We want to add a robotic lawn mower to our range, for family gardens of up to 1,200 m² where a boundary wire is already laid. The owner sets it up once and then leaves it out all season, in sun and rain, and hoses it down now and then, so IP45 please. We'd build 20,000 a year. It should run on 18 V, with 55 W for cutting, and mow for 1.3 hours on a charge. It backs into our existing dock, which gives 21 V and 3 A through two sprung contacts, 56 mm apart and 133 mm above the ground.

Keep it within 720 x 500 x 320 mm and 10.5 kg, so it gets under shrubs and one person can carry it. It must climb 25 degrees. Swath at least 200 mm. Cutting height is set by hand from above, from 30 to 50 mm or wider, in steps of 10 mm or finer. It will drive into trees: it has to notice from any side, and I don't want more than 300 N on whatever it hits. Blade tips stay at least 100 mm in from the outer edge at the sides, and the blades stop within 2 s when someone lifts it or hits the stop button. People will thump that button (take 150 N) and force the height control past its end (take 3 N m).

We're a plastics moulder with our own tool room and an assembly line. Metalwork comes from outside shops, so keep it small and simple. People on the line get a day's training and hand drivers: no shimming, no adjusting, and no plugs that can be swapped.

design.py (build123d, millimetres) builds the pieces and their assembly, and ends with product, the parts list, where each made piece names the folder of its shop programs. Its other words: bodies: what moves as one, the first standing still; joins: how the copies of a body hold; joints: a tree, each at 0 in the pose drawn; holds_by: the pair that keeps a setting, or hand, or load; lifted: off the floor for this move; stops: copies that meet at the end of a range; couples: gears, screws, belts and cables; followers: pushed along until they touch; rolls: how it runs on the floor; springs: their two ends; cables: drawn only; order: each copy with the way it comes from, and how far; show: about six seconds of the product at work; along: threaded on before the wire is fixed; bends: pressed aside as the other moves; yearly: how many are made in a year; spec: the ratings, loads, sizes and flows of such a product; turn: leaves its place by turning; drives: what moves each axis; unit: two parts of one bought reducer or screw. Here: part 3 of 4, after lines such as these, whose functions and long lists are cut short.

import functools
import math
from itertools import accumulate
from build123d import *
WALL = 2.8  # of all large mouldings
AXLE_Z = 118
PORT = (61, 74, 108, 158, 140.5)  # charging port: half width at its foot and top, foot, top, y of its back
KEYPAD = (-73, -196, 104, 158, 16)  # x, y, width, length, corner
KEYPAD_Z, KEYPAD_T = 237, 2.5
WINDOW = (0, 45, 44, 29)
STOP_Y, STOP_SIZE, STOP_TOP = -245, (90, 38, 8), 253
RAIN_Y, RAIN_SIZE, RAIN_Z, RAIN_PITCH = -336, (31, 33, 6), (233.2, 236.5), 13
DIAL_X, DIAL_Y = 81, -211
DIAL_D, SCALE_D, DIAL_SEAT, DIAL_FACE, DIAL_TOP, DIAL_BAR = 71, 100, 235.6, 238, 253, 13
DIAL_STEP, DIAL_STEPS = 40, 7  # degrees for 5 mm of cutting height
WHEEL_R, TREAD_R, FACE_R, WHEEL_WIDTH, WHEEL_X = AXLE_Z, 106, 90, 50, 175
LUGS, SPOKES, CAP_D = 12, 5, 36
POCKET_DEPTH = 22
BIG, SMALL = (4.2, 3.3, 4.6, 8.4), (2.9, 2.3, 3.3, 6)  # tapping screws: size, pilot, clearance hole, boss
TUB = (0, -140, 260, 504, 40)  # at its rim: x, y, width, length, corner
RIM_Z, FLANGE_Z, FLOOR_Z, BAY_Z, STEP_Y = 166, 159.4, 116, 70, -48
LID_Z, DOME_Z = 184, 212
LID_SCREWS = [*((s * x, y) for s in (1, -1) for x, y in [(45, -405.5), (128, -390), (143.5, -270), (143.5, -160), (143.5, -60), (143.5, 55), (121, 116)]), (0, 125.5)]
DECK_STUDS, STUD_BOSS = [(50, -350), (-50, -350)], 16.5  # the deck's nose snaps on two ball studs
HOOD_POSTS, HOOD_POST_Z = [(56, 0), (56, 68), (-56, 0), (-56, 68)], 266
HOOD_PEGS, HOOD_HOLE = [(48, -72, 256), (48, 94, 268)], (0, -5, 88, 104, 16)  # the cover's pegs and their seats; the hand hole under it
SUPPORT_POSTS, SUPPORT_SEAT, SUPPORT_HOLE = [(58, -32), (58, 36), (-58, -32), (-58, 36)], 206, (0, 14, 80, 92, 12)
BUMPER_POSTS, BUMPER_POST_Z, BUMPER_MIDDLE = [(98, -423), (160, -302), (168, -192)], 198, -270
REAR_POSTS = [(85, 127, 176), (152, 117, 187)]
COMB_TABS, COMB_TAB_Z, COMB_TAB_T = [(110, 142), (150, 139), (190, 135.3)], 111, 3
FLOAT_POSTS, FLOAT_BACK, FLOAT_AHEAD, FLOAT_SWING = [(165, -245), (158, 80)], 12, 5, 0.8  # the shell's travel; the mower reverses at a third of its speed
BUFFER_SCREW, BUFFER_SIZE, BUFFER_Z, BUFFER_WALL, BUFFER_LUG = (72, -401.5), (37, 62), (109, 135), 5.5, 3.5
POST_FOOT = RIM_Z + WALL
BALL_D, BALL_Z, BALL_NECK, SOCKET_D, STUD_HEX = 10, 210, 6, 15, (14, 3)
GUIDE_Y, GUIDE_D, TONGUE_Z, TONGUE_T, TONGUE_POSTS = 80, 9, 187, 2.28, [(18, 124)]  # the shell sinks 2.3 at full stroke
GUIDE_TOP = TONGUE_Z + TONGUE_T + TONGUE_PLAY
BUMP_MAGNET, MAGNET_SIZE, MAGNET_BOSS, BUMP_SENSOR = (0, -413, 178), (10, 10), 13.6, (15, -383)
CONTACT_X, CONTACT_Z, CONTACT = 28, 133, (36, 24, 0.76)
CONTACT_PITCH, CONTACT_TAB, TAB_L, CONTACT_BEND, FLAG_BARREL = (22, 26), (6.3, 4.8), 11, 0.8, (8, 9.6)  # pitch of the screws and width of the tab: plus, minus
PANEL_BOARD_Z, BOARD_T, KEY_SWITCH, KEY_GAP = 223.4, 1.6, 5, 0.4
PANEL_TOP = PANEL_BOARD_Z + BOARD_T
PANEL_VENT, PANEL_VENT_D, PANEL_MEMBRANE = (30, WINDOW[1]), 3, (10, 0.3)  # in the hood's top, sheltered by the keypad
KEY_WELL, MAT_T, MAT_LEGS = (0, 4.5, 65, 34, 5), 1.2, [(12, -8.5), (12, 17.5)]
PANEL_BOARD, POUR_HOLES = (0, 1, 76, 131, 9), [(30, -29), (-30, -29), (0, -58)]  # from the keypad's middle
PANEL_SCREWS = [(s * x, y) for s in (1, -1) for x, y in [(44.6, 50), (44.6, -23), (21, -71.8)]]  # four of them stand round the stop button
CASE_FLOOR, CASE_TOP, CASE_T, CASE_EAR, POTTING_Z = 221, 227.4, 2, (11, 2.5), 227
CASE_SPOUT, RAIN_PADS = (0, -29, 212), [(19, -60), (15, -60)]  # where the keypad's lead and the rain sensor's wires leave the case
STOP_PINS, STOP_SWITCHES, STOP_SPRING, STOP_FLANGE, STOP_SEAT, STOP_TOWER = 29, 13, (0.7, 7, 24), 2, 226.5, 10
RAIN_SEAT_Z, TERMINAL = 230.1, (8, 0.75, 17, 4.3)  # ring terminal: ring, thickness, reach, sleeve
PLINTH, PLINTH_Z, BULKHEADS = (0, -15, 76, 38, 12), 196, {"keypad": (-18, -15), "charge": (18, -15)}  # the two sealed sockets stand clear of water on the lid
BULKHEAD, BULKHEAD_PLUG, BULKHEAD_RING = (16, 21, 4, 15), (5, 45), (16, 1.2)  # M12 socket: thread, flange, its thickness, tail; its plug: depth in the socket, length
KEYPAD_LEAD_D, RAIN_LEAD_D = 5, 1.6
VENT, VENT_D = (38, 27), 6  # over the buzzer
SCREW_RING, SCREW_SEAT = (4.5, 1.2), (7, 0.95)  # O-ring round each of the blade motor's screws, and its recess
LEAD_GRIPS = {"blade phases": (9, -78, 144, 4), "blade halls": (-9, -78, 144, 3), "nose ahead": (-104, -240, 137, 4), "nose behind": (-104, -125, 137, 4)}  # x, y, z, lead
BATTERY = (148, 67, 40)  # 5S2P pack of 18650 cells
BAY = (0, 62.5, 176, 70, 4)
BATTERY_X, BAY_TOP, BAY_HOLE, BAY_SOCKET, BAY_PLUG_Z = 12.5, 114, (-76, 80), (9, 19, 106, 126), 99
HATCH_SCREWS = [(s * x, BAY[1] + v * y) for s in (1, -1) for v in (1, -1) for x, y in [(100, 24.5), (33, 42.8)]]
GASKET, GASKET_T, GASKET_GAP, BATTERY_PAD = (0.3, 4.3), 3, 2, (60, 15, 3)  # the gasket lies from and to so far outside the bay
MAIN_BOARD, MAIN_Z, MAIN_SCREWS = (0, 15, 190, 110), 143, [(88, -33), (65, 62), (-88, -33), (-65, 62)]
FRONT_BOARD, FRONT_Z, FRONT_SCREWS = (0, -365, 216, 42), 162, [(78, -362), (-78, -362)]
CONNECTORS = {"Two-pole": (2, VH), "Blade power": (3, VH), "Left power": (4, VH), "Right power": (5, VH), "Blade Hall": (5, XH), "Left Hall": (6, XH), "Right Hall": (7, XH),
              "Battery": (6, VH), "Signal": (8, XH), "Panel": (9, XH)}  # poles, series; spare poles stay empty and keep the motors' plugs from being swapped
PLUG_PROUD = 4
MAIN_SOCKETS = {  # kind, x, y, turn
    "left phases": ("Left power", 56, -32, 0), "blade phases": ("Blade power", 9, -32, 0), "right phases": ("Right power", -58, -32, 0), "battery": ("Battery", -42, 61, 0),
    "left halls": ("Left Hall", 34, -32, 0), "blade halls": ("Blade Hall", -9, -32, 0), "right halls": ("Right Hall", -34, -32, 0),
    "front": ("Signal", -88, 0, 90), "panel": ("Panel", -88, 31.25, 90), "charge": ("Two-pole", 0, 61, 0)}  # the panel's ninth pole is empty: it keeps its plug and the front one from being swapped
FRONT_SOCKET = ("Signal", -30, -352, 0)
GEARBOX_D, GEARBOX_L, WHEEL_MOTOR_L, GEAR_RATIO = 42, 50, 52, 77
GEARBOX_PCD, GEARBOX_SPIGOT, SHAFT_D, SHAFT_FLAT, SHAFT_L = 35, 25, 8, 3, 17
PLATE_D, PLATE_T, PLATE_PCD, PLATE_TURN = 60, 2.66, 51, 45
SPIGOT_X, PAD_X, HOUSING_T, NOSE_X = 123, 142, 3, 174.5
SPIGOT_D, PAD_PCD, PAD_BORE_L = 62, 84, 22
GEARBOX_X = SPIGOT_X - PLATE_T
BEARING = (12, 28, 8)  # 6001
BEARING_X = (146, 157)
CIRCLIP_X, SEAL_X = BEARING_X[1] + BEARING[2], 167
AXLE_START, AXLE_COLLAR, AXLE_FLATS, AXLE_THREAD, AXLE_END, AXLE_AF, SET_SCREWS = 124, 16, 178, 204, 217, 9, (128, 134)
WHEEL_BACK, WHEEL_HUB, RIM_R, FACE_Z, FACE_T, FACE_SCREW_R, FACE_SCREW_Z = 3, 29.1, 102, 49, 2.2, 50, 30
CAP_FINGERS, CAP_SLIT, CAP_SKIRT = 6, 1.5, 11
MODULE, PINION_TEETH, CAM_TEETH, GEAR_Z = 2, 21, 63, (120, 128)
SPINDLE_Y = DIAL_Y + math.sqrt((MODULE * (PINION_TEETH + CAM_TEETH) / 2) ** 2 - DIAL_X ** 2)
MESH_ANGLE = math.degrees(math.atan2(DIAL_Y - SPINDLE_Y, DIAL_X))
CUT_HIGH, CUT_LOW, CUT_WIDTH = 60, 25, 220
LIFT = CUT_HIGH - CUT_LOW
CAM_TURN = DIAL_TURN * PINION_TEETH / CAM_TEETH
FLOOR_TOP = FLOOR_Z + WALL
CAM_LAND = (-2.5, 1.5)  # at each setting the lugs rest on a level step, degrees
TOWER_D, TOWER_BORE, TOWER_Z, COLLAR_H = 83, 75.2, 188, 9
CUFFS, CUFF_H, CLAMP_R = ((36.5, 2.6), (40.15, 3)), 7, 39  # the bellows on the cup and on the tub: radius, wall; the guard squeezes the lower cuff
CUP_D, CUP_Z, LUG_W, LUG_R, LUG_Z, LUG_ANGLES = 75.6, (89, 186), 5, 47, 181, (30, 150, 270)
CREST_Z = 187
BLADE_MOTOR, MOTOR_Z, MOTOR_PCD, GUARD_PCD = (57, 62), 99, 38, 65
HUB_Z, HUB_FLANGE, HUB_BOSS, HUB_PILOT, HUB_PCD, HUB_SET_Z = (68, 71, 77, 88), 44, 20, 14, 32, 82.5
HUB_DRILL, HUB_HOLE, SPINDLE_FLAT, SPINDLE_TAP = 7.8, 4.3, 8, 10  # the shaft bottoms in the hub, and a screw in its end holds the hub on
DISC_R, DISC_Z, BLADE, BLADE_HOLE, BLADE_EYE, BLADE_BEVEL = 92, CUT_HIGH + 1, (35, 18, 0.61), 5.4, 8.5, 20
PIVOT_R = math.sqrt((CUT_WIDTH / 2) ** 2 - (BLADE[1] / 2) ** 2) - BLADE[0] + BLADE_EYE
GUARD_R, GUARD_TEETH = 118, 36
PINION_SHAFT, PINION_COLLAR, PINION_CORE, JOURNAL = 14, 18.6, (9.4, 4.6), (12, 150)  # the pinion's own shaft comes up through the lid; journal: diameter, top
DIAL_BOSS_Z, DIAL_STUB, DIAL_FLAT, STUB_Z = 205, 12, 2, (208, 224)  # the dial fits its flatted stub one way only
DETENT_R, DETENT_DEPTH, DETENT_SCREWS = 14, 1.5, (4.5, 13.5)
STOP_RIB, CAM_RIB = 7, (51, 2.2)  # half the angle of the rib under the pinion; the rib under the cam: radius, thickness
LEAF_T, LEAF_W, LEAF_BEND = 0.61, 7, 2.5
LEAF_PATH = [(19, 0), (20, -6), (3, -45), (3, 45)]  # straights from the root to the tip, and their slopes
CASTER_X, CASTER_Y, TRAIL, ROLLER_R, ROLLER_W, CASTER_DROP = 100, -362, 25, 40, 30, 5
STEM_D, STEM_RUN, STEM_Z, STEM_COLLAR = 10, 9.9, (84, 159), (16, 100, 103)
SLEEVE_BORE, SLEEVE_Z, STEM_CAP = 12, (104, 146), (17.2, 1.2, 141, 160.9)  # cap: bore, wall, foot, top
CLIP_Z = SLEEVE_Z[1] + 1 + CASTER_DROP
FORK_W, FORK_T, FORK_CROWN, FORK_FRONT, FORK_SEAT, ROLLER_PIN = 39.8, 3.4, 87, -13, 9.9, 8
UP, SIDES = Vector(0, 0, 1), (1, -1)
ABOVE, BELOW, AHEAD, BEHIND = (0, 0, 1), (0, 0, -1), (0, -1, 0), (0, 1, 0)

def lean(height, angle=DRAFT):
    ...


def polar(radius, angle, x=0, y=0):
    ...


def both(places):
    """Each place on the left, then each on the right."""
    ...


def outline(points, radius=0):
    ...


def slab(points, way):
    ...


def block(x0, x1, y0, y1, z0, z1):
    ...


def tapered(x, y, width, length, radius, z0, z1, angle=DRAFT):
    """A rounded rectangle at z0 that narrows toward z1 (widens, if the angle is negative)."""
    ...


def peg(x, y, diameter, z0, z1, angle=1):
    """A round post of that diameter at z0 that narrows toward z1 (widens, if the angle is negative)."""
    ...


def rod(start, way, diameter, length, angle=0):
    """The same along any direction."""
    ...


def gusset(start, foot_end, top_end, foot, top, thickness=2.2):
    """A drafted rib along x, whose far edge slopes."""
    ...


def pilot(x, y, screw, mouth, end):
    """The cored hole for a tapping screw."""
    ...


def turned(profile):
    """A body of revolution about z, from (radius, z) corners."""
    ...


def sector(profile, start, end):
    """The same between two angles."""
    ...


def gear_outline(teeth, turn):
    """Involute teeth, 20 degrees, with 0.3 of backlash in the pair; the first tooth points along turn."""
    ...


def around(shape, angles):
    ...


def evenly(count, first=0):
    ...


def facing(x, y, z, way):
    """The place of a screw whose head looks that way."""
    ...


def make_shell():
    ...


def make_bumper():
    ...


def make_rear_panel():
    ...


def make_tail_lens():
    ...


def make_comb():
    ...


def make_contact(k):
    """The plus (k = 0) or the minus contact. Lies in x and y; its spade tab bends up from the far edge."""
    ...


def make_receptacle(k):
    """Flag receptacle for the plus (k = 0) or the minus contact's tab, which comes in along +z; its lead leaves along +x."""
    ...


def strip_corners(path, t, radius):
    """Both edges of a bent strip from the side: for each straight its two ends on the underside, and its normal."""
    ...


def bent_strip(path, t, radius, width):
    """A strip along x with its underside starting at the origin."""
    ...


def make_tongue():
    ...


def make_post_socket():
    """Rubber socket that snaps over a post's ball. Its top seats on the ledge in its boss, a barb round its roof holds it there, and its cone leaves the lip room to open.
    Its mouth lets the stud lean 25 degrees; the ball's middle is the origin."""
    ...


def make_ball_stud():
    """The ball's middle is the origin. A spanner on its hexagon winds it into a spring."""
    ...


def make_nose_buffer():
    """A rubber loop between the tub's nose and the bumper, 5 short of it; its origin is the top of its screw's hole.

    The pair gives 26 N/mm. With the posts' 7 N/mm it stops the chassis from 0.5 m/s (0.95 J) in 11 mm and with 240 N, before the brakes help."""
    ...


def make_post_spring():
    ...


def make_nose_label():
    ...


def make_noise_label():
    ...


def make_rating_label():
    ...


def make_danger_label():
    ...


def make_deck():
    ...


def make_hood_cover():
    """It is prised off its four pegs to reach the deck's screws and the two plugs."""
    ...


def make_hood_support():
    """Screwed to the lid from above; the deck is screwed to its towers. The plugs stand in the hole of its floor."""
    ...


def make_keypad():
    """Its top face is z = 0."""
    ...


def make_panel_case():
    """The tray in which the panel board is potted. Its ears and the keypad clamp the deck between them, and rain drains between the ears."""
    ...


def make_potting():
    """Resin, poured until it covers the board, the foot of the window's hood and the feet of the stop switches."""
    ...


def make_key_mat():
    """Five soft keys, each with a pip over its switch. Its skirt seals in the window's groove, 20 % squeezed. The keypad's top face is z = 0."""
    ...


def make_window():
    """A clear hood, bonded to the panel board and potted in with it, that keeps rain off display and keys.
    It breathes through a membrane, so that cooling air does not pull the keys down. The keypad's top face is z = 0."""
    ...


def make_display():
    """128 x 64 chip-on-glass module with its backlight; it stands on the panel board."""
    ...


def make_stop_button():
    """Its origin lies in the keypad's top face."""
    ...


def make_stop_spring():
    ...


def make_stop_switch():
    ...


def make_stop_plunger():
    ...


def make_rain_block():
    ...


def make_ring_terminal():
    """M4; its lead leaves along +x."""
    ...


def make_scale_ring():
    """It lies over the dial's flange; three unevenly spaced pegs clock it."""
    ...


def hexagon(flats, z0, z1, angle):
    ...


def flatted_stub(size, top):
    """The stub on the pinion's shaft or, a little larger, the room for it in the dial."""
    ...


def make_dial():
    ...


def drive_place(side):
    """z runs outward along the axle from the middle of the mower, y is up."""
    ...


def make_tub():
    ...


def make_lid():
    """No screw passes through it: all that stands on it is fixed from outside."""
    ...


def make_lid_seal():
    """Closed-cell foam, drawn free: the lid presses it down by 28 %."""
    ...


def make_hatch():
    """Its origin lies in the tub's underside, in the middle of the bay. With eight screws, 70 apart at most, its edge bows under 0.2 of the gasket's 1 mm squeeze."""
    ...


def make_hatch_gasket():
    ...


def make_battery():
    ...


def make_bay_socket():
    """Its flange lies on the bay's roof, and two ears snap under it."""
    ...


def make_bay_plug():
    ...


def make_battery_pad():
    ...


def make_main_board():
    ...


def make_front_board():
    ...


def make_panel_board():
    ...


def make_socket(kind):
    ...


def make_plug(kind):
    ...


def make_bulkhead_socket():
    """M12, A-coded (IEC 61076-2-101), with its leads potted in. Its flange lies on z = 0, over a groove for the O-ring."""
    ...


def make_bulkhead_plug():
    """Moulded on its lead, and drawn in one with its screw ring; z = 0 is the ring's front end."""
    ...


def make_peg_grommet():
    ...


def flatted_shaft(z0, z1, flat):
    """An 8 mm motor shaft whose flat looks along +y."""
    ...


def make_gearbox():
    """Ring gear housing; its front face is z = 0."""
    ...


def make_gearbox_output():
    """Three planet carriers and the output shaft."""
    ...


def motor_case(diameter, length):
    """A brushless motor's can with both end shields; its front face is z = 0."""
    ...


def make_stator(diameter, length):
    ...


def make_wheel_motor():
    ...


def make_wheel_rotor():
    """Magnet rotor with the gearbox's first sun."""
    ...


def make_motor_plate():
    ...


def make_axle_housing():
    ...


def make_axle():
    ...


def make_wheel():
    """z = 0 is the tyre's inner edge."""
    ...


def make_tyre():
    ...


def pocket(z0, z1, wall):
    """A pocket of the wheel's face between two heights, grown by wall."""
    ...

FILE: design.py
def make_wheel_face():
    under, pockets = FACE_Z - FACE_T, evenly(SPOKES, 90 + 180 / SPOKES)
    with BuildPart() as face:
        add(turned([(0, FACE_Z), (FACE_R - 1, FACE_Z), (FACE_R - 0.2, FACE_Z - 1), (FACE_R, FACE_Z - 7), (FACE_R - 2, FACE_Z - 7), (FACE_R - 2.3, under), (0, under)]))
        add(around(pocket(under + 0.5, FACE_Z - POCKET_DEPTH, 2.3), pockets))
        add(peg(0, 0, CAP_D - 2, under + 0.5, under - 6))
        add([peg(*polar(FACE_SCREW_R, a), SMALL[3], FACE_SCREW_Z, under + 0.5, -0.6) for a in evenly(SPOKES, 90)])
        add([*around(pocket(FACE_Z + 1, FACE_Z - POCKET_DEPTH - 1, 0), pockets), peg(0, 0, CAP_D - 6, under - 6, FACE_Z + 1, -0.7),
             *(pilot(*polar(FACE_SCREW_R, a), SMALL, FACE_SCREW_Z, under - 1) for a in evenly(SPOKES, 90))], mode=Mode.SUBTRACT)
        with BuildSketch(Plane.XY.offset(FACE_Z)):  # a forked flute in each spoke
            with PolarLocations(0, SPOKES, 90):
                Polygon((21, -2.6), (72, -3.6), (85, -13), (86.5, 0), (85, 13), (72, 3.6), (21, 2.6), align=None)
        extrude(amount=-0.8, mode=Mode.SUBTRACT)
    return face.part


def cap_blank():
    """The wheel cap before its skirt is slit. z = 0 lies on the wheel's face."""
    r = CAP_D / 2 - 3
    with BuildPart() as cap:
        add(turned([(0, 1.4), (CAP_D / 2 - 1, 1.4), (CAP_D / 2, 0.5), (CAP_D / 2, 0), (r - 0.1, 0), (r - 0.1, -8.3), (r + 0.45, -8.9), (r + 0.45, -9.2), (r - 0.5, -CAP_SKIRT), (r - 1.3, -CAP_SKIRT), (r - 1.5, -0.2), (0, -0.2)]))
    return cap.part


def make_wheel_cap():
    """Its fingers catch behind the face's sleeve. Their barbs slope both ways, so that it can be prised off the wheel's nut."""
    with BuildPart() as cap:
        add(cap_blank())
        add(around(tapered(CAP_D / 2 - 3.5, 0, 4, CAP_SLIT, 0, -1, -CAP_SKIRT - 1, -1), evenly(CAP_FINGERS)), mode=Mode.SUBTRACT)
    return cap.part


# ---------------------------------------------------------------- cutter and height setting
def make_cup():
    foot, top = CUP_Z
    outside = CUP_D - 2 * lean(top - foot, 0.5)
    with BuildPart() as cup:
        add(turned([(6, foot), (outside / 2 - 1, foot), (outside / 2, foot + 1), (CUP_D / 2, top), (CUP_D / 2 - 2.6, top), (outside / 2 - 2.6, foot + 3), (13.2, foot + 3), (13.1, MOTOR_Z), (11, MOTOR_Z), (11, foot + 1.5), (6, foot + 1.5)]))
        with BuildSketch(Plane.YZ.offset(CUP_D / 2 - 1.5), mode=Mode.PRIVATE) as nose:
            with BuildLine():
                Polyline((-LUG_W / 2, LUG_Z), (-LUG_W / 2 - 0.05, top), (LUG_W / 2 + 0.05, top), (LUG_W / 2, LUG_Z))
                ThreePointArc((LUG_W / 2, LUG_Z), (0, LUG_Z - LUG_W / 2), (-LUG_W / 2, LUG_Z))
            make_face()
        add(around(Solid.extrude(nose.sketch.face(), (LUG_R - CUP_D / 2 + 1.5, 0, 0)), LUG_ANGLES))
        add([*(peg(*polar(MOTOR_PCD / 2, a), 10, MOTOR_Z, foot + 1, -0.6) for a in evenly(4, 45)), *(peg(*polar(GUARD_PCD / 2, a), SMALL[3], foot + 11, foot + 1.5, -1) for a in evenly(4))])
        add([*(peg(*polar(MOTOR_PCD / 2, a), 4.3, foot, MOTOR_Z, 0) for a in evenly(4, 45)), *(pilot(*polar(GUARD_PCD / 2, a), SMALL, foot, foot + 9) for a in evenly(4))], mode=Mode.SUBTRACT)
        add([peg(*polar(MOTOR_PCD / 2, a), SCREW_SEAT[0], MOTOR_Z, MOTOR_Z - SCREW_SEAT[1], 0) for a in evenly(4, 45)], mode=Mode.SUBTRACT)
    return cup.part


def make_blade_motor():
    """Its front face is z = 0, and the shaft points along +z."""
    with BuildPart() as case:
        add(motor_case(*BLADE_MOTOR))
        add(turned([(SHAFT_D / 2 + 0.05, 0), (10.95, 0), (10.95, 1.4), (SHAFT_D / 2 + 0.05, 1.4)]))
        with PolarLocations(MOTOR_PCD / 2, 4, 45):
            Cylinder(2, 15, mode=Mode.SUBTRACT)
    return case.part

def make_blade_rotor():
    diameter, length = BLADE_MOTOR
    end = MOTOR_Z - HUB_Z[1]
    with BuildPart() as rotor:
        flat = MOTOR_Z - HUB_SET_Z
        add([flatted_shaft(2.2 - length, end, (flat - SPINDLE_FLAT / 2, flat + SPINDLE_FLAT / 2)), peg(0, 0, diameter / 2, -8.2, 8.2 - length, 0)])
        chamfer(rotor.edges().group_by(Axis.Z)[-1], 0.7)
        add(peg(0, 0, 4, end, end - SPINDLE_TAP, 0), mode=Mode.SUBTRACT)  # M4
    return rotor.part


HUB_PROFILE = [(HUB_PILOT / 2 - 0.5, HUB_Z[0]), (HUB_PILOT / 2, HUB_Z[0] + 0.5), (HUB_PILOT / 2, HUB_Z[1]), (HUB_FLANGE / 2, HUB_Z[1]), (HUB_FLANGE / 2, HUB_Z[2]), (HUB_BOSS / 2, HUB_Z[2]), (HUB_BOSS / 2, HUB_Z[3] - 0.5), (HUB_BOSS / 2 - 0.5, HUB_Z[3])]


def make_hub():
    with BuildPart() as hub:
        foot, floor, _, top = HUB_Z
        bore = SHAFT_D / 2 + 0.01
        add(turned([(HUB_HOLE / 2, foot), *HUB_PROFILE, (bore + 0.5, top), (bore, top - 0.5), (bore, floor + 0.5), (HUB_DRILL / 2, floor + 0.5), (HUB_DRILL / 2, floor), (HUB_HOLE / 2, floor)]))
        add([rod((0, 0, HUB_SET_Z), (0, -1, 0), 4, HUB_BOSS), *(peg(*polar(HUB_PCD / 2, a), 4, HUB_Z[1], HUB_Z[2], 0) for a in evenly(3, 90))], mode=Mode.SUBTRACT)  # M4
    return hub.part


def make_disc():
    low, high = DISC_Z, HUB_Z[0]
    with BuildPart() as disc:
        add(turned([(HUB_PILOT / 2 + 0.1, high), (30, high), (52, low), (DISC_R, low), (DISC_R - 0.2, low + 6), (DISC_R - 2.4, low + 6), (DISC_R - 2.6, low + 3), (52.5, low + 3), (30.5, HUB_Z[1]), (HUB_PILOT / 2 + 0.1, HUB_Z[1])]))
        add([peg(*polar(PIVOT_R, a), 10, low + 1, low + 9) for a in evenly(3, 90)])
        add([*(peg(*polar(PIVOT_R, a), 5, low, low + 9, 0) for a in evenly(3, 90)), *(peg(*polar(HUB_PCD / 2, a), 4.4, high, HUB_Z[1], 0) for a in evenly(3, 90))], mode=Mode.SUBTRACT)
    return disc.part


def make_blade():
    """Its pivot is the origin. Both long edges cut."""
    length, width, t = BLADE
    land = t / math.tan(math.radians(BLADE_BEVEL))
    with BuildPart() as blade:
        with BuildSketch(Plane.YZ.offset(-BLADE_EYE)):
            Polygon((-width / 2, 0), (width / 2, 0), (width / 2 - land, t), (land - width / 2, t), align=None)
        extrude(amount=length)
        Hole(BLADE_HOLE / 2, 2)
    return blade.part


def make_blade_screw():
    """M4 with a short shoulder; z = 0 is where the shoulder seats."""
    with BuildPart() as screw:
        add(turned([(0, 3.4), (4, 3.4), (5, 2.2), (5, 1), (2.5, 1), (2.5, 0), (2, 0), (2, -7), (0, -7)]))
        add(hexagon(2.5, 3.4, 1.6, 0), mode=Mode.SUBTRACT)
    return screw.part


def make_guard():
    top, rim = CUP_Z[0], CUT_HIGH + 2
    with BuildPart() as guard:
        add(turned([(25, top), (82, top), (GUARD_R - 0.4, 71), (GUARD_R, rim), (GUARD_R - 2.5, rim), (GUARD_R - 2.8, 69.4), (81.4, top - 2.5), (25, top - 2.5)]))
        add(turned([(CLAMP_R + 2.3, top), (CLAMP_R + 2.2, top + CUFF_H - 1), (CLAMP_R + 0.8, top + CUFF_H - 1), (CLAMP_R + 0.06, top + CUFF_H - 2.5), (CLAMP_R, top)]))
        add(around(Solid.make_loft([outline([(GUARD_R - 2.3 + d, -w, z), (GUARD_R - 0.3 - d, -w, z), (GUARD_R - 0.3 - d, w, z), (GUARD_R - 2.3 + d, w, z)]) for z, w, d in ((rim, 4, 0), (rim - 8, 2, 0.2))], ruled=True), evenly(GUARD_TEETH)))
        add([peg(*polar(GUARD_PCD / 2, a), SMALL[2], top, top - 3, 0) for a in evenly(4)], mode=Mode.SUBTRACT)
    return guard.part


def make_bellows():
    """Drawn pushed together, with its cuffs unstretched; z = 0 is the lower one's edge."""
    (low, low_wall), (r, wall) = CUFFS
    length, folds = FLOOR_Z - CUP_Z[0], 3
    step = (length - CUFF_H - COLLAR_H) / folds / 2
    middle = [(r + (13 if k % 2 else 0), CUFF_H + k * step) for k in range(1, 2 * folds)]
    with BuildPart() as bellows:
        add(turned([(low, 0), (low, CUFF_H), *middle, (r, length - COLLAR_H), (r, length), (r + wall, length), (r + wall, length - COLLAR_H),
                    *((x + 4, z) for x, z in middle[::-1]), (low + low_wall, CUFF_H), (low + low_wall, 0)]))
    return bellows.part


def make_bellows_tie():
    """Drawn closed round the upper cuff, with its tail cut off."""
    r = sum(CUFFS[1]) - 0.3
    with BuildPart() as tie:
        add([turned([(r, -2.4), (r + 1.3, -2.4), (r + 1.3, 2.4), (r, 2.4)]), block(r + 0.4, r + 6, -4, 4, -3.95, 3.95)])
    return tie.part


def gear_blank(teeth, hub):
    """Toothed rim under a web, cored from below down to the hub."""
    foot, top = GEAR_Z
    rim = MODULE * (teeth / 2 - 1.25) - 2.2
    return Solid.extrude(gear_outline(teeth, MESH_ANGLE).moved(Pos(0, 0, foot)), (0, 0, top - foot)).cut(turned([(hub, foot), (rim, foot), (rim - 0.15, top - 3), (hub + 0.15, top - 3)]))


def timing_mark(teeth, tooth):
    """A dot on a tooth. At the highest setting the cam's one lies between the pinion's two."""
    return peg(*polar(MODULE * (teeth / 2 - 0.4), MESH_ANGLE + tooth * 360 / teeth), 1.6, GEAR_Z[1], GEAR_Z[1] - 0.5, 10)


def make_cam_ring():
    inner, foot = TOWER_D / 2 + 0.2, FLOOR_TOP + 0.05
    steps = [(k * CAM_TURN / DIAL_STEPS + end, LUG_Z - LUG_W / 2 - 0.02 - k * LIFT / DIAL_STEPS, 0) for k in range(DIAL_STEPS + 1) for end in CAM_LAND]
    steps[0], steps[-1] = (-6, steps[0][1], -1), (CAM_TURN + 6, steps[-1][1], 1)  # the ends of a ramp lean outward
    sections = []
    for angle, z, way in steps:
        shift = way * lean(CREST_Z + 3 - z, 1)
        sections.append(outline([(36, 0, z), (50, 0, z), (50, shift, CREST_Z + 3), (36, shift, CREST_Z + 3)]).rotate(Axis.Z, angle))
    with BuildPart() as cam:
        add(gear_blank(CAM_TEETH, inner + 2))
        add(turned([(inner - 2, foot), (inner + 2.9, foot), (inner + 3.05, GEAR_Z[1] - 1), (inner + 2.4, CREST_Z), (inner - 2, CREST_Z)]))
        add(tapered(0, CAM_RIB[0], CAM_RIB[1], 16.4, 0, GEAR_Z[1] - 2, GEAR_Z[0], 1))
        add([peg(0, 0, 2 * inner, foot, CREST_Z, 0.5), *around(Solid.make_loft(sections, ruled=True), LUG_ANGLES), timing_mark(CAM_TEETH, 0)], mode=Mode.SUBTRACT)
    return cam.part


def make_pinion():
    foot, top, collar = FLOOR_TOP + 0.05, GEAR_Z[1], LID_Z - WALL - 0.3
    shoulder, tip = STUB_Z
    with BuildPart() as pinion:
        add(gear_blank(PINION_TEETH, 7.5))
        add([peg(0, 0, 17, foot, top - 2, -1), peg(0, 0, PINION_COLLAR, top, collar, 0.6), sector([(8, GEAR_Z[0]), (17, GEAR_Z[0]), (17, top - 2), (8, top - 2)], -STOP_RIB, STOP_RIB)])
        add([peg(0, 0, PINION_SHAFT + 0.4, collar, shoulder, 0.5), flatted_stub(DIAL_STUB, tip)])
        for z, size in ((shoulder, PINION_SHAFT), (tip, DIAL_STUB - 0.3)):  # lead-ins for the O-ring and the dial
            add(turned([(size / 2 - 0.8, z), (size / 2 + 1, z), (size / 2 + 1, z - 3)]), mode=Mode.SUBTRACT)
        notch = slab([(DETENT_R - 4, y, z) for y, z in [(0, top - DETENT_DEPTH), (DETENT_DEPTH + 1, top + 1), (-DETENT_DEPTH - 1, top + 1)]], (8, 0, 0))
        add([*around(notch, evenly(360 // DIAL_STEP)), *(timing_mark(PINION_TEETH, PINION_TEETH // 2 + k) for k in (0, 1))], mode=Mode.SUBTRACT)
        # cored from below, in three steps, and closed at the top
        add([peg(0, 0, JOURNAL[0] + 0.2, foot, collar - 3, 0.5), peg(0, 0, PINION_CORE[0], collar - 3, shoulder - 3, 0.5), peg(-DIAL_FLAT / 2, 0, PINION_CORE[1], shoulder - 3, tip - 2.5, 0.6)], mode=Mode.SUBTRACT)
    return pinion.part


def leaf_root():
    """Where the detent leaf's underside starts, so that its nose lies in a notch of the pinion."""
    *_, (_, end, normal), _ = strip_corners(LEAF_PATH, LEAF_T, LEAF_BEND)
    nose = end + normal * (LEAF_BEND + LEAF_T)
    return Vector(DIAL_X + DETENT_R, DIAL_Y + nose.X, round(GEAR_Z[1] + math.sqrt((LEAF_BEND + LEAF_T) ** 2 - DETENT_DEPTH ** 2) - 0.3 - nose.Z, 1))


def leaf_screws():
    return [(leaf_root().X, leaf_root().Y - along) for along in DETENT_SCREWS]


def make_detent_leaf():
    with BuildPart() as leaf:
        add(bent_strip(LEAF_PATH, LEAF_T, LEAF_BEND, LEAF_W))
        with Locations(*((along, 0) for along in DETENT_SCREWS)):
            Hole(SMALL[2] / 2, 2)
    return leaf.part


# ---------------------------------------------------------------- casters
def fork_body(depth):
    """The fork from the front, or the room in it; the legs splay a little."""
    crown = FORK_CROWN - depth
    half = lambda z: FORK_W / 2 - depth - lean(z - ROLLER_R + 20, 0.6) + 0.15
    return slab([(side * half(z), -30, z) for side, z in [(1, 20), (1, crown), (-1, crown), (-1, 20)]], (0, TRAIL + 60, 0))


def fork_blank():
    """The stem's axis is z; the roller trails along +y."""
    with BuildPart() as fork:
        with BuildSketch(Plane.YZ) as side:
            Polygon((FORK_FRONT, FORK_CROWN), (FORK_FRONT - 0.1, FORK_CROWN - 8), (TRAIL - 8, ROLLER_R - 10), (TRAIL + 10, ROLLER_R - 10), (TRAIL + 11, FORK_CROWN - 9), (TRAIL + 10.8, FORK_CROWN), align=None)
            fillet(side.vertices().group_by(Axis.Y)[0], 8)
        extrude(amount=FORK_W, both=True)
        add(fork_body(0).cut(fork_body(FORK_T)), mode=Mode.INTERSECT)
        add(peg(0, 0, 17, STEM_COLLAR[1], FORK_CROWN - 1, -1))
        add([gusset(0, TRAIL + 8, 2, FORK_CROWN - 1, STEM_COLLAR[1] - 1).rotate(Axis.Z, 90).moved(Pos(x, 0)) for x in (-5.5, 5.5)])
        add(peg(0, 0, FORK_SEAT - 0.4, STEM_COLLAR[1], FORK_CROWN - 5, 0.7), mode=Mode.SUBTRACT)
    return fork.part


def make_fork():
    with BuildPart() as fork:
        add(fork_blank())
        add([peg(0, 0, FORK_SEAT, STEM_COLLAR[1], FORK_CROWN - 5, 0), rod((-FORK_W, TRAIL, ROLLER_R), (1, 0, 0), ROLLER_PIN + 0.1, 2 * FORK_W)], mode=Mode.SUBTRACT)
    return fork.part


ROLLER_BORE, ROLLER_HUB = ROLLER_PIN + 0.3, 31.8


def roller_blank():
    """As moulded, with a cored hole."""
    half, bore = ROLLER_W / 2, ROLLER_BORE / 2
    upper = [(bore - 0.3, ROLLER_HUB / 2), (bore + 2.6, ROLLER_HUB / 2), (bore + 2.9, 1.5), (ROLLER_R - 3.5, 1.5), (ROLLER_R - 3.2, half), (ROLLER_R - 1.8, half), (ROLLER_R - 0.3, half - 4)]
    with BuildPart() as roller:
        add(turned([(bore - 0.5, 0), *upper, (ROLLER_R, 0), *((r, -z) for r, z in upper[::-1])]))
        rib = Solid.make_loft([outline([(bore + 1, -w, z), (ROLLER_R - 2.6, -w, z), (ROLLER_R - 2.6, w, z), (bore + 1, w, z)]) for w, z in ((1.1, 0), (0.85, half - 3))], ruled=True)
        add([*around(rib, evenly(6)), *around(rib.mirror(Plane.XY), evenly(6))])
    return roller.part


def make_roller():
    with BuildPart() as roller:
        add(roller_blank())
        Hole(ROLLER_BORE / 2)
    return roller.part


STEM_PROFILE = [(STEM_D / 2 - 0.5, STEM_Z[0]), (STEM_D / 2, STEM_Z[0] + 1), (STEM_D / 2, STEM_COLLAR[1]), (STEM_COLLAR[0] / 2, STEM_COLLAR[1]), (STEM_COLLAR[0] / 2, STEM_COLLAR[2]),
                (STEM_RUN / 2, STEM_COLLAR[2]), (STEM_RUN / 2, STEM_Z[1] - 0.5), (STEM_D / 2 - 0.5, STEM_Z[1])]
STEM_GROOVE, STEM_POCKET = (CLIP_Z, 1.1, 8), (6.1, 3)


def make_stem():
    z, width, d = STEM_GROOVE
    with BuildPart() as stem:
        add(turned([(0, STEM_Z[0]), *STEM_PROFILE, (0, STEM_Z[1])]))
        add([turned([(d / 2, z), (6, z), (6, z + width), (d / 2, z + width)]), peg(0, 0, STEM_POCKET[0], STEM_Z[1], STEM_Z[1] - STEM_POCKET[1], 0)], mode=Mode.SUBTRACT)
    return stem.part


def make_stem_cap():
    """Drawn unstretched; it closes the top of a caster's sleeve."""
    bore, wall, foot, top = STEM_CAP
    r = bore / 2
    return make_turned([(r, foot), (r + wall, foot), (r + wall, top - 0.6), (r + wall - 0.6, top), (0, top), (0, top - wall), (r, top - wall)])


# ---------------------------------------------------------------- standard parts
def make_turned(profile):
    with BuildPart() as part:
        add(turned(profile))
    return part.part


def make_ring(bore, outside, width):
    return make_turned([(bore / 2, 0), (outside / 2, 0), (outside / 2, width), (bore / 2, width)] if bore else [(0, 0), (outside / 2, 0), (outside / 2, width), (0, width)])


def make_tapping_screw(d, length):
    head, tall = 0.95 * d, 0.83 * d
    with BuildPart() as screw:
        add(turned([(0, tall), (0.65 * head, tall), (head, 0.58 * tall), (head, 0), (d / 2, 0), (d / 2, 0.8 * d - length), (0.1 * d, -length), (0, -length)]))
        add(around(block(-0.45 * d, 0.45 * d, -0.1 * d, 0.1 * d, 0.45 * tall, tall), (0, 90)), mode=Mode.SUBTRACT)
    return screw.part


def make_cap_screw(length):
    """M4."""
    with BuildPart() as screw:
        add(turned([(0, 4), (3.5, 4), (3.5, 0), (2, 0), (2, -length), (0, -length)]))
        add(hexagon(3, 4, 2, 0), mode=Mode.SUBTRACT)
    return screw.part


def make_button_screw(length):
    """M4."""
    with BuildPart() as screw:
        add(turned([(0, 2.2), (1.8, 2.2), (3, 1.5), (3.8, 0.4), (3.8, 0), (2, 0), (2, -length), (0, -length)]))
        add(hexagon(2.5, 2.2, 0.9, 0), mode=Mode.SUBTRACT)
    return screw.part


def make_set_screw(length):
    """M4."""
    with BuildPart() as screw:
        add(turned([(0, 0), (2, 0), (2, 0.75 - length), (1.25, -length), (0, -length)]))
        add(hexagon(2, 0, -1.5, 0), mode=Mode.SUBTRACT)
    return screw.part


def make_nut(d, flats, tall, collar=0):
    with BuildPart() as nut:
        add(hexagon(flats, 0, tall, 0))
        if collar:
            add(peg(0, 0, flats - 0.8, tall, collar, 20))
        Hole(d / 2, 12)
    return nut.part


def make_shoulder_screw():
    with BuildPart() as screw:
        add(turned([(0, 5.5), (6.5, 5.5), (6.5, 0), (4, 0), (4, -40), (3, -40), (3, -51), (0, -51)]))
        add(hexagon(4, 5.5, 2.2, 0), mode=Mode.SUBTRACT)
    return screw.part


def make_o_ring(bore, cord):
    with BuildPart() as ring:
        Torus((bore + cord) / 2, cord / 2)
    return ring.part


def make_lip_seal(shaft, outside):
    a, b = shaft / 2, outside / 2
    return make_turned([(a + 0.6, 0), (b, 0), (b, 7), (b - 1.5, 7), (b - 1.5, 1.8), (a + 2.2, 1.8), (a + 2.2, 5.8), (a + 0.6, 5.8), (a, 4.8), (a, 4.2), (a + 0.6, 2.5)])


def make_clip(groove, outside, mouth):
    with BuildPart() as clip:
        with BuildSketch():
            Circle(outside / 2)
            Circle(groove / 2, mode=Mode.SUBTRACT)
            with Locations((outside / 2, 0)):
                Rectangle(outside, mouth, mode=Mode.SUBTRACT)
        extrude(amount=1)
    return clip.part


def make_bush():
    return make_turned([(5, 1), (9, 1), (9, 0), (6, 0), (6, -8.2), (5.6, -9), (5, -9)])


# ---------------------------------------------------------------- where things sit
SPINDLE, DIAL, PANEL = Pos(0, SPINDLE_Y), Pos(DIAL_X, DIAL_Y), Pos(*KEYPAD[:2])
OVER = Rot(180, 0, 0)
MAIN_TOP = MAIN_Z + BOARD_T
STOP_PLACE = Pos(KEYPAD[0], STOP_Y)
RAIN_STUDS = [(side * RAIN_PITCH / 2, RAIN_Y) for side in SIDES]
CONTACTS = [Pos(side * CONTACT_X, PORT[4] + CONTACT[2], CONTACT_Z) * Rot(90, 0, 0) for side in SIDES]
RECEPTACLES = [place * Pos(0, CONTACT[1] / 2 + 1 + CONTACT_BEND + CONTACT[2] / 2, 5) * Rot(0, 0, turn) for place, turn in zip(CONTACTS, (0, 180))]
BLADE_ANGLES = evenly(3, 90)
BLADE_PIVOTS = [polar(PIVOT_R, a, 0, SPINDLE_Y) for a in BLADE_ANGLES]
SOCKETS = {**{name: (kind, Pos(x, y, MAIN_TOP) * Rot(0, 0, turn)) for name, (kind, x, y, turn) in MAIN_SOCKETS.items()},
           "nose": (FRONT_SOCKET[0], Pos(*FRONT_SOCKET[1:3], FRONT_Z) * OVER)}
BALLS = [*both(FLOAT_POSTS), *DECK_STUDS]


def sockets(kind):
    return [place for other, place in SOCKETS.values() if other == kind]


def socket_copy(name, part="socket"):
    kind = SOCKETS[name][0]
    return f"{kind} {part}-{[n for n in SOCKETS if SOCKETS[n][0] == kind].index(name) + 1}"


def under(places, z):
    return [Pos(x, y, z) * OVER for x, y in places]


def over(places, z):
    return [Pos(x, y, z) for x, y in places]


def circle(diameter, count, first=0, x=0, y=0):
    return [polar(diameter / 2, a, x, y) for a in evenly(count, first)]


def on_axles(*places):
    return [drive_place(side) * place for side in SIDES for place in places]


def along_axles(*distances):
    return on_axles(*(Pos(0, 0, z) for z in distances))


def on_casters(*places):
    return [Pos(side * CASTER_X, CASTER_Y) * place for side in SIDES for place in places]


def through_forks(x):
    return on_casters(Pos(x, TRAIL, ROLLER_R) * Rot(0, 90, 0))


if __name__ == "__main__":
    screw = functools.cache(make_tapping_screw)
    screw_ring = make_o_ring(*SCREW_RING)
    inner_ring, outer_ring = make_ring(BEARING[0], 17.1, BEARING[2]), make_ring(17.7, *BEARING[1:])
    assembly = Compound(children=[
        Pos() * make_tub(),  # Tub-1
        Pos() * make_lid(),  # Lid-1
        Pos(*TUB[:2], FLANGE_Z + 3) * make_lid_seal(),  # Lid seal-1
        *[place * screw(4.2, 19) for place in under(LID_SCREWS, FLANGE_Z)],  # Lid screw
        Pos(*BAY[:2], BAY_Z) * make_hatch(),  # Hatch-1
        Pos(*BAY[:2], BAY_Z - GASKET_GAP) * make_hatch_gasket(),  # Hatch gasket-1
        *[place * screw(4.2, 16) for place in under(HATCH_SCREWS, BAY_Z - GASKET_GAP - WALL)],  # Hatch screw
        Pos(BATTERY_X, BAY[1], BAY_Z + 2) * make_battery(),  # Battery-1
        Pos(BATTERY_X, BAY[1], BAY_Z + 2 + BATTERY[2]) * make_battery_pad(),  # Battery pad-1
        Pos(*BAY_HOLE) * make_bay_socket(),  # Bay socket-1
        Pos(*BAY_HOLE) * make_bay_plug(),  # Bay plug-1
        Pos(*MAIN_BOARD[:2], MAIN_Z) * make_main_board(),  # Main board-1
        *[place * screw(2.9, 9.5) for place in over(MAIN_SCREWS, MAIN_TOP)],  # Main board screw
        Pos(*FRONT_BOARD[:2], FRONT_Z) * make_front_board(),  # Front board-1
        *[place * screw(2.9, 9.5) for place in over(FRONT_SCREWS, FRONT_Z + BOARD_T)],  # Front board screw
        *[place * make_socket("Two-pole") for place in sockets("Two-pole")],  # Two-pole socket
        *[place * make_plug("Two-pole") for place in sockets("Two-pole")],  # Two-pole plug
        *[place * make_socket("Blade power") for place in sockets("Blade power")],  # Blade power socket
        *[place * make_plug("Blade power") for place in sockets("Blade power")],  # Blade power plug
        *[place * make_socket("Left power") for place in sockets("Left power")],  # Left power socket
        *[place * make_plug("Left power") for place in sockets("Left power")],  # Left power plug
        *[place * make_socket("Right power") for place in sockets("Right power")],  # Right power socket
        *[place * make_plug("Right power") for place in sockets("Right power")],  # Right power plug
        *[place * make_socket("Blade Hall") for place in sockets("Blade Hall")],  # Blade Hall socket
        *[place * make_plug("Blade Hall") for place in sockets("Blade Hall")],  # Blade Hall plug
        *[place * make_socket("Left Hall") for place in sockets("Left Hall")],  # Left Hall socket
        *[place * make_plug("Left Hall") for place in sockets("Left Hall")],  # Left Hall plug
        *[place * make_socket("Right Hall") for place in sockets("Right Hall")],  # Right Hall socket
        *[place * make_plug("Right Hall") for place in sockets("Right Hall")],  # Right Hall plug
        *[place * make_socket("Battery") for place in sockets("Battery")],  # Battery socket
        *[place * make_plug("Battery") for place in sockets("Battery")],  # Battery plug
        *[place * make_socket("Signal") for place in sockets("Signal")],  # Signal socket
        *[place * make_plug("Signal") for place in sockets("Signal")],  # Signal plug
        *[place * make_socket("Panel") for place in sockets("Panel")],  # Panel socket
        *[place * make_plug("Panel") for place in sockets("Panel")],  # Panel plug
        Pos(*BULKHEADS["keypad"], PLINTH_Z) * make_bulkhead_socket(),  # Keypad socket-1
        Pos(*BULKHEADS["keypad"], PLINTH_Z - BULKHEAD_PLUG[0]) * make_bulkhead_plug(),  # Keypad plug-1
        Pos(*BULKHEADS["charge"], PLINTH_Z) * make_bulkhead_socket(),  # Charge socket-1
        Pos(*BULKHEADS["charge"], PLINTH_Z - BULKHEAD_PLUG[0]) * make_bulkhead_plug(),  # Charge plug-1
        *[place * make_o_ring(*BULKHEAD_RING) for place in over(BULKHEADS.values(), PLINTH_Z + 0.39 * BULKHEAD_RING[1])],  # Socket O-ring
        *[place * make_nut(BULKHEAD[0], 19, 3) for place in under(BULKHEADS.values(), PLINTH_Z - WALL)],  # Socket nut
        Pos(*VENT, LID_Z) * make_ring(0, VENT_D + 10, 0.3),  # Vent membrane-1
        *[place * make_nose_buffer() for place in over(both([BUFFER_SCREW]), BUFFER_Z[1])],  # Nose buffer
        *[place * screw(4.2, 16) for place in under(both([BUFFER_SCREW]), BUFFER_Z[1] - BUFFER_LUG)],  # Buffer screw

        Pos() * make_deck(),  # Deck-1
        *[place * screw(4.2, 16) for place in over(HOOD_POSTS, HOOD_POST_Z + WALL)],  # Deck screw
        Pos() * make_hood_cover(),  # Hood cover-1
        *[Pos(place) * make_peg_grommet() for place in both(HOOD_PEGS)],  # Cover grommet
        Pos() * make_hood_support(),  # Hood support-1
        *[place * screw(4.2, 16) for place in over(SUPPORT_POSTS, SUPPORT_SEAT)],  # Support screw
        PANEL * Pos(0, 0, KEYPAD_Z) * make_keypad(),  # Keypad-1
        PANEL * Pos(0, 0, KEYPAD_Z) * make_key_mat(),  # Key mat-1
        PANEL * Pos(0, 0, KEYPAD_Z) * make_window(),  # Window-1
        PANEL * Pos(*PANEL_VENT, KEYPAD_Z - KEYPAD_T - MAT_T) * make_ring(0, *PANEL_MEMBRANE),  # Panel membrane-1
        PANEL * Pos(*WINDOW[:2], PANEL_TOP) * make_display(),  # Display-1
        PANEL * Pos(*PANEL_BOARD[:2], PANEL_BOARD_Z) * make_panel_board(),  # Panel board-1
        PANEL * make_panel_case(),  # Panel case-1
        PANEL * make_potting(),  # Potting-1
        *[PANEL * place * screw(2.9, 9.5) for place in under(PANEL_SCREWS, PANEL_TOP - CASE_EAR[1])],  # Panel screw
        STOP_PLACE * Pos(0, 0, KEYPAD_Z) * make_stop_button(),  # Stop button-1
        *[STOP_PLACE * Pos(side * STOP_PINS, 0, STOP_SEAT) * make_stop_spring() for side in SIDES],  # Stop spring
        *[STOP_PLACE * Pos(side * STOP_SWITCHES, 0, PANEL_TOP) * make_stop_switch() for side in SIDES],  # Stop switch
        *[STOP_PLACE * Pos(side * STOP_SWITCHES, 0, PANEL_TOP) * make_stop_plunger() for side in SIDES],  # Stop plunger
        Pos(0, RAIN_Y, RAIN_Z[0]) * make_rain_block(),  # Rain block-1
        *[place * make_button_screw(14) for place in over(RAIN_STUDS, RAIN_Z[1])],  # Rain stud
        *[place * Rot(0, 0, -90) * make_ring_terminal() for place in under(RAIN_STUDS, RAIN_SEAT_Z)],  # Rain terminal
        *[place * make_nut(4, 7, 3.2, 5) for place in under(RAIN_STUDS, RAIN_SEAT_Z - TERMINAL[1])],  # Rain nut
        DIAL * Pos(0, 0, DIAL_SEAT) * make_scale_ring(),  # Scale ring-1

        Pos() * make_shell(),  # Shell-1
        Pos() * make_bumper(),  # Bumper-1
        *[place * screw(4.2, 13) for place in under(both(BUMPER_POSTS), BUMPER_POST_Z - WALL)],  # Bumper screw
        Pos() * make_rear_panel(),  # Rear panel-1
        *[facing(x, y, z - WALL, -UP) * screw(4.2, 13) for x, y, z in both(REAR_POSTS)],  # Rear screw
        Pos() * make_tail_lens(),  # Tail lens-1
        Pos() * make_comb(),  # Comb-1
        *[facing(x, y - COMB_TAB_T, COMB_TAB_Z, AHEAD) * screw(2.9, 9.5) for x, y in both(COMB_TABS)],  # Comb screw
        CONTACTS[0] * make_contact(0),  # Plus contact-1
        CONTACTS[1] * make_contact(1),  # Minus contact-1
        RECEPTACLES[0] * make_receptacle(0),  # Plus receptacle-1
        RECEPTACLES[1] * make_receptacle(1),  # Minus receptacle-1
        *[facing(a * CONTACT_X + b * pitch / 2, PORT[4] + CONTACT[2], CONTACT_Z, BEHIND) * screw(2.9, 9.5) for a, pitch in zip(SIDES, CONTACT_PITCH) for b in SIDES],  # Contact screw
        Pos(0, GUIDE_Y, TONGUE_Z) * make_tongue(),  # Tongue-1
        *[place * screw(4.2, 13) for place in under(both(TONGUE_POSTS), TONGUE_Z)],  # Tongue screw
        Pos(0, GUIDE_Y, GUIDE_TOP) * make_ring(4.3, 16, 1.2),  # Guide washer-1
        Pos(0, GUIDE_Y, GUIDE_TOP + 1.2) * screw(4.2, 13),  # Guide screw-1
        *[place * make_post_spring() for place in over(both(FLOAT_POSTS), POST_FOOT)],  # Post spring
        *[place * make_ball_stud() for place in over(BALLS, BALL_Z)],  # Ball stud
        *[place * make_post_socket() for place in over(BALLS, BALL_Z)],  # Post socket
        Pos(*BUMP_MAGNET) * make_ring(0, *MAGNET_SIZE),  # Bump magnet-1
        Pos() * make_nose_label(),  # Nose label-1
        Pos() * make_noise_label(),  # Noise label-1
        Pos() * make_rating_label(),  # Rating label-1
        Pos() * make_danger_label(),  # Danger label-1

        *[place * make_gearbox() for place in along_axles(GEARBOX_X)],  # Gearbox
        *[place * make_gearbox_output() for place in along_axles(GEARBOX_X)],  # Gearbox output
        *[place * make_wheel_motor() for place in along_axles(GEARBOX_X - GEARBOX_L)],  # Wheel motor
        *[place * make_stator(GEARBOX_D, WHEEL_MOTOR_L) for place in along_axles(GEARBOX_X - GEARBOX_L)],  # Wheel stator
        *[place * make_wheel_rotor() for place in along_axles(GEARBOX_X - GEARBOX_L)],  # Wheel rotor
        *[place * make_motor_plate() for place in along_axles(GEARBOX_X)],  # Motor plate
        *[place * make_cap_screw(10) for place in on_axles(*over(circle(GEARBOX_PCD, 4, 45), SPIGOT_X))],  # Gearbox screw

        *[place * screw(2.9, 13) for place in on_axles(*under(circle(PLATE_PCD, 4, PLATE_TURN), GEARBOX_X))],  # Plate screw
        *[place * make_axle_housing() for place in along_axles(0)],  # Axle housing
        *[place * screw(4.2, 13) for place in on_axles(*over(circle(PAD_PCD, 4, 45), PAD_X + HOUSING_T))],  # Housing screw
        *[place * make_o_ring(SPIGOT_D - 0.5, 2) for place in along_axles(PAD_X - 1.4)],  # Housing O-ring
        *[place * inner_ring for place in along_axles(*BEARING_X)],  # Bearing inner
        *[place * outer_ring for place in along_axles(*BEARING_X)],  # Bearing outer
        *[place * make_clip(11.5, 15.5, 3.3) for place in along_axles(CIRCLIP_X)],  # Circlip
        *[place * make_lip_seal(*BEARING[:2]) for place in on_axles(Pos(0, 0, SEAL_X + 7) * OVER)],  # Axle seal
        *[place * make_axle() for place in along_axles(0)],  # Axle
        *[place * make_set_screw(5) for place in on_axles(*(facing(0, SHAFT_FLAT + 5, z, BEHIND) for z in SET_SCREWS))],  # Axle set screw
        *[place * make_wheel() for place in along_axles(WHEEL_X)],  # Wheel
        *[place * make_tyre() for place in along_axles(WHEEL_X)],  # Tyre
        *[place * make_wheel_face() for place in along_axles(WHEEL_X)],  # Wheel face
        *[place * screw(2.9, 13) for place in on_axles(*under(circle(2 * FACE_SCREW_R, SPOKES, 90), WHEEL_X + FACE_SCREW_Z - WALL))],  # Face screw
        *[place * make_ring(8.4, 16, 1.6) for place in along_axles(WHEEL_X + WHEEL_HUB)],  # Wheel washer
        *[place * make_nut(8, 13, 6.8, 9.2) for place in along_axles(WHEEL_X + WHEEL_HUB + 1.6)],  # Wheel nut
        *[place * make_wheel_cap() for place in along_axles(WHEEL_X + FACE_Z)],  # Wheel cap

        DIAL * make_dial(),  # Dial-1
        DIAL * Pos(0, 0, DIAL_BOSS_Z - 1.35) * make_o_ring(PINION_SHAFT, 2),  # Dial O-ring-1
        DIAL * make_pinion(),  # Pinion-1
        Pos(leaf_root()) * Rot(0, 0, -90) * make_detent_leaf(),  # Detent leaf-1
        *[place * screw(2.9, 9.5) for place in over(leaf_screws(), leaf_root().Z + LEAF_T)],  # Leaf screw
        SPINDLE * make_cam_ring(),  # Cam ring-1
        SPINDLE * make_cup(),  # Motor cup-1
        SPINDLE * Pos(0, 0, MOTOR_Z) * OVER * make_blade_motor(),  # Blade motor-1
        SPINDLE * Pos(0, 0, MOTOR_Z) * OVER * make_stator(*BLADE_MOTOR),  # Blade stator-1
        SPINDLE * Pos(0, 0, MOTOR_Z) * OVER * make_blade_rotor(),  # Blade rotor-1
        *[SPINDLE * place * make_cap_screw(16) for place in under(circle(MOTOR_PCD, 4, 45), CUP_Z[0])],  # Motor screw
        *[SPINDLE * place * screw_ring for place in over(circle(MOTOR_PCD, 4, 45), MOTOR_Z - SCREW_SEAT[1] / 2)],  # Motor O-ring
        SPINDLE * Pos(0, 0, CUP_Z[0] + 1.5) * make_lip_seal(SHAFT_D, 22),  # Spindle seal-1
        SPINDLE * make_guard(),  # Guard-1
        *[SPINDLE * place * screw(2.9, 9.5) for place in under(circle(GUARD_PCD, 4), CUP_Z[0] - 2.5)],  # Guard screw
        SPINDLE * Pos(0, 0, CUP_Z[0]) * make_bellows(),  # Bellows-1
        SPINDLE * Pos(0, 0, FLOOR_Z - COLLAR_H / 2) * make_bellows_tie(),  # Bellows tie-1
        SPINDLE * make_hub(),  # Hub-1
        SPINDLE * facing(0, -SHAFT_FLAT - 6, HUB_SET_Z, AHEAD) * make_set_screw(6),  # Hub set screw-1
        SPINDLE * Pos(0, 0, HUB_Z[0]) * OVER * make_cap_screw(10),  # Hub screw-1
        SPINDLE * make_disc(),  # Disc-1
        *[SPINDLE * place * make_button_screw(8) for place in under(circle(HUB_PCD, 3, 90), HUB_Z[0])],  # Disc screw
        *[place * make_turned([(2, 0), (2.5, 0), (2.5, -8), (2, -8)]) for place in under(BLADE_PIVOTS, DISC_Z)],  # Blade insert
        *[place * make_blade_screw() for place in under(BLADE_PIVOTS, DISC_Z)],  # Blade screw
        *[Pos(x, y, CUT_HIGH) * Rot(0, 0, a) * make_blade() for (x, y), a in zip(BLADE_PIVOTS, BLADE_ANGLES)],  # Blade

        *[place * make_bush() for place in on_casters(Pos(0, 0, SLEEVE_Z[0]) * OVER, Pos(0, 0, SLEEVE_Z[1]))],  # Caster bush
        *[place * make_stem() for place in on_casters(Pos())],  # Caster stem
        *[place * make_clip(8, 16, 6.5) for place in on_casters(Pos(0, 0, CLIP_Z))],  # Stem clip
        *[place * make_ring(0, 6, 3) for place in on_casters(Pos(0, 0, STEM_Z[1] - STEM_POCKET[1]))],  # Lift magnet
        *[place * make_stem_cap() for place in on_casters(Pos())],  # Stem cap
        *[place * make_fork() for place in on_casters(Pos())],  # Fork
        *[place * make_roller() for place in through_forks(0)],  # Roller
        *[place * make_shoulder_screw() for place in through_forks(FORK_W / 2)],  # Roller screw
        *[place * OVER * make_ring(6.4, 12, 1.6) for place in through_forks(FORK_W / 2 - 40)],  # Roller washer
        *[place * OVER * make_nut(6, 10, 5.2, 7) for place in through_forks(FORK_W / 2 - 41.6)],  # Roller nut
    ])


# ---------------------------------------------------------------- the product
RED, BLACK, GREY = "#c8352c plastic", "black plastic", "dark grey plastic"
WHEEL_MOTOR = "brushless planetary gear motor 42 mm, 18 V 20 W, 77:1, with Hall sensors"
CUTTER_MOTOR = "brushless motor 57 mm, 18 V 55 W 2900 rpm, with Hall sensors, shaft flatted and tapped M4"
BATTERY_PLUG = "wire-to-wire connector, 3 poles, 6.2 pitch, 20 A, latching"
BALL_BEARING = "ball bearing 6001-2RS, 12 x 28 x 8"
M12_RATINGS = {"Keypad": "8 pins, 30 V 2 A", "Charge": "4 pins, 250 V 4 A"}
STOP_SWITCH = "sealed push switch 8.5 x 8.5, IP67, normally closed, 30 V 0.1 A, 3.5 mm travel"


def made(folder, material, finish, **more):
    return {"folder": folder, "material": material, "finish": finish, **more}


def bought(name, material, finish, grams, **more):
    return {"bought": name, "material": material, "finish": finish, "grams": grams, **more}


def thread(male, d, pitch, start, end):
    return {"male": male, "d": d, "pitch": pitch, "from": list(start), "to": list(end)}


def face_threads(diameter, depth):
    return [thread(False, 4, 0.7, (x, y, 0), (x, y, -depth)) for x, y in circle(diameter, 4, 45)]


def share(piece, count, k):
    """The copies of a piece that belong to the left (k = 0) or the right side."""
    return [f"{piece}-{k * count + n + 1}" for n in range(count)]


def put(copies, way=None, travel=30, **more):
    return {"put": [copies] if isinstance(copies, str) else copies, **({"from": list(way), "travel": travel} if way else {}), **more}


def group(name, *steps):
    return {"group": name, "steps": list(steps)}


def hinge(name, on, moves, at, axis, **more):
    return {"name": name, "type": "hinge", "on": on, "moves": moves, "at": list(at), "axis": list(axis), **more}


def plug_end(name, outward):
    """Where a lead leaves its plug, or enters it."""
    kind, place = SOCKETS[name]
    end = place * Pos(0, 0, CONNECTORS[kind][1][2] + PLUG_PROUD)
    return list(end.position), [0, 0, math.copysign(1, (end.position.Z - place.position.Z) * outward)]


def cable(d, *points, finish="black rubber"):
    """Points are (place, heading) on the frame, or (body, place, heading)."""
    return {"d": d, "finish": finish, "through": [[p[0] if len(p) == 3 else "frame", list(p[-2]), list(p[-1])] for p in points]}


def into_front_row(name):
    """Up in front of the main board, and over into a plug."""
    (x, y, z), down = plug_end(name, -1)
    return [((x, y - 27, z + 0.5), ABOVE), ((x, y - 13.5, z + 14), BEHIND), ((x, y, z), down)]


def wheel_lead(name, d):
    x, y = MAIN_SOCKETS[name][1:3]
    start, z = polar(GEARBOX_D / 2, 150, 0, AXLE_Z)
    return cable(d, ((x, start, z), AHEAD), ((x, y - 13.5, z), AHEAD), ((x, y - 27, z + 13.5), ABOVE), *into_front_row(name))


def blade_lead(name):
    """Over the tower in a loop that lets the cutter down, then through its fork."""
    x, y, z, d = LEAD_GRIPS[name]
    top, high, loop = MOTOR_Z + BLADE_MOTOR[1], DOME_Z - 10, SPINDLE_Y + 86
    return cable(d, ("cutter", (x / 2, SPINDLE_Y - 12, top), ABOVE), ((x / 2, SPINDLE_Y + 26, high), BEHIND), ((x / 2, loop - 18, high), BEHIND), ((x, loop, high - 18), BELOW), ((x, loop, z + 15), BELOW),
                 ((x, loop + 15, z), BEHIND), ((x, y + 5.5, z), BEHIND), *into_front_row(name))


def bulkhead_ends(name):
    """Where a lead leaves the socket's tail, and where one enters the plug."""
    x, y = BULKHEADS[name]
    return (x, y, PLINTH_Z - BULKHEAD[3]), (x, y, PLINTH_Z - BULKHEAD_PLUG[0] + BULKHEAD_PLUG[1])


def charge_lead(side):
    """From a contact, under the hood's support and up through its floor; the loop over the plug lets the shell float."""
    start, (u, v, w) = (RECEPTACLES[side < 0] * Pos(FLAG_BARREL[0], 0, FLAG_BARREL[1])).position, bulkhead_ends("charge")[1]
    x, u = side * 45, u + side * 1.25
    return cable(2.4, ("shell", start, (side, 0, 0)), ("shell", (x, start.Y, start.Z + 9), ABOVE), ("shell", (x, start.Y, 178), ABOVE), ((side * 40, 105, 193), AHEAD), ((side * 30, 56, 193), AHEAD),
                 ((side * 24, 40, 209), ABOVE), ((u, v + 44, w), ABOVE), ((u, v + 22, w + 22), AHEAD), ((u, v, w), BELOW), finish="red rubber" if side > 0 else "black rubber")


def keypad_lead():
    """Out of the panel case's spout, back along the lid, and over the rim of the hood's support to its plug."""
    x, y, (u, v, w) = KEYPAD[0] + CASE_SPOUT[0], KEYPAD[1] + CASE_SPOUT[1], bulkhead_ends("keypad")[1]
    return cable(KEYPAD_LEAD_D, ((x, y, PANEL_BOARD_Z), BELOW), ((x, y, 208), BELOW), ((x, y + 17, 191), BEHIND), ((x, -112, 191), BEHIND), ((-48, -80, 204), (0.75, 0.25, 0.6)), ((u - 4, v - 62, 238), (0.3, 0.4, 0.85)),
                 ((u, v - 24, w + 24), BEHIND), ((u, v, w), BELOW))


def lid_lead(name, socket, side):
    """From a sealed socket to the main board, in a loop that lets the lid rise 150 to be plugged."""
    (x, y, z), (u, v, w) = bulkhead_ends(name)[0], plug_end(socket, -1)[0]
    return cable(4, ((x, y, z), BELOW), ((x + side * 14, y, z - 14), (side, 0, 0)), ((side * 85, y, 175), (side, 0, 0)), ((side * 112, y + 27, 175), BEHIND), ((side * 112, 70, 175), BEHIND),
                 (((side * 112 + u) / 2, 70 + min(abs(side * 112 - u) / 2, 26), 175), (-side, 0, 0)), ((u, v + 14, w + 14), AHEAD), ((u, v, w), BELOW))


def rain_lead(k):
    (x, y), u, v = RAIN_STUDS[k], KEYPAD[0] + RAIN_PADS[k][0], KEYPAD[1] + RAIN_PADS[k][1]
    y, z = y + TERMINAL[2], RAIN_SEAT_Z - TERMINAL[3] / 2
    run = Vector(u - x, v - y - 7).normalized()
    return cable(RAIN_LEAD_D, ((x, y, z), BEHIND), ((x, y + 7, z - 7), BELOW), ((x + 14 * run.X, y + 7 + 14 * run.Y, 206), run), ((u - 10 * run.X, v - 10 * run.Y, 206), run), ((u, v, 216), ABOVE), ((u, v, PANEL_BOARD_Z), ABOVE))
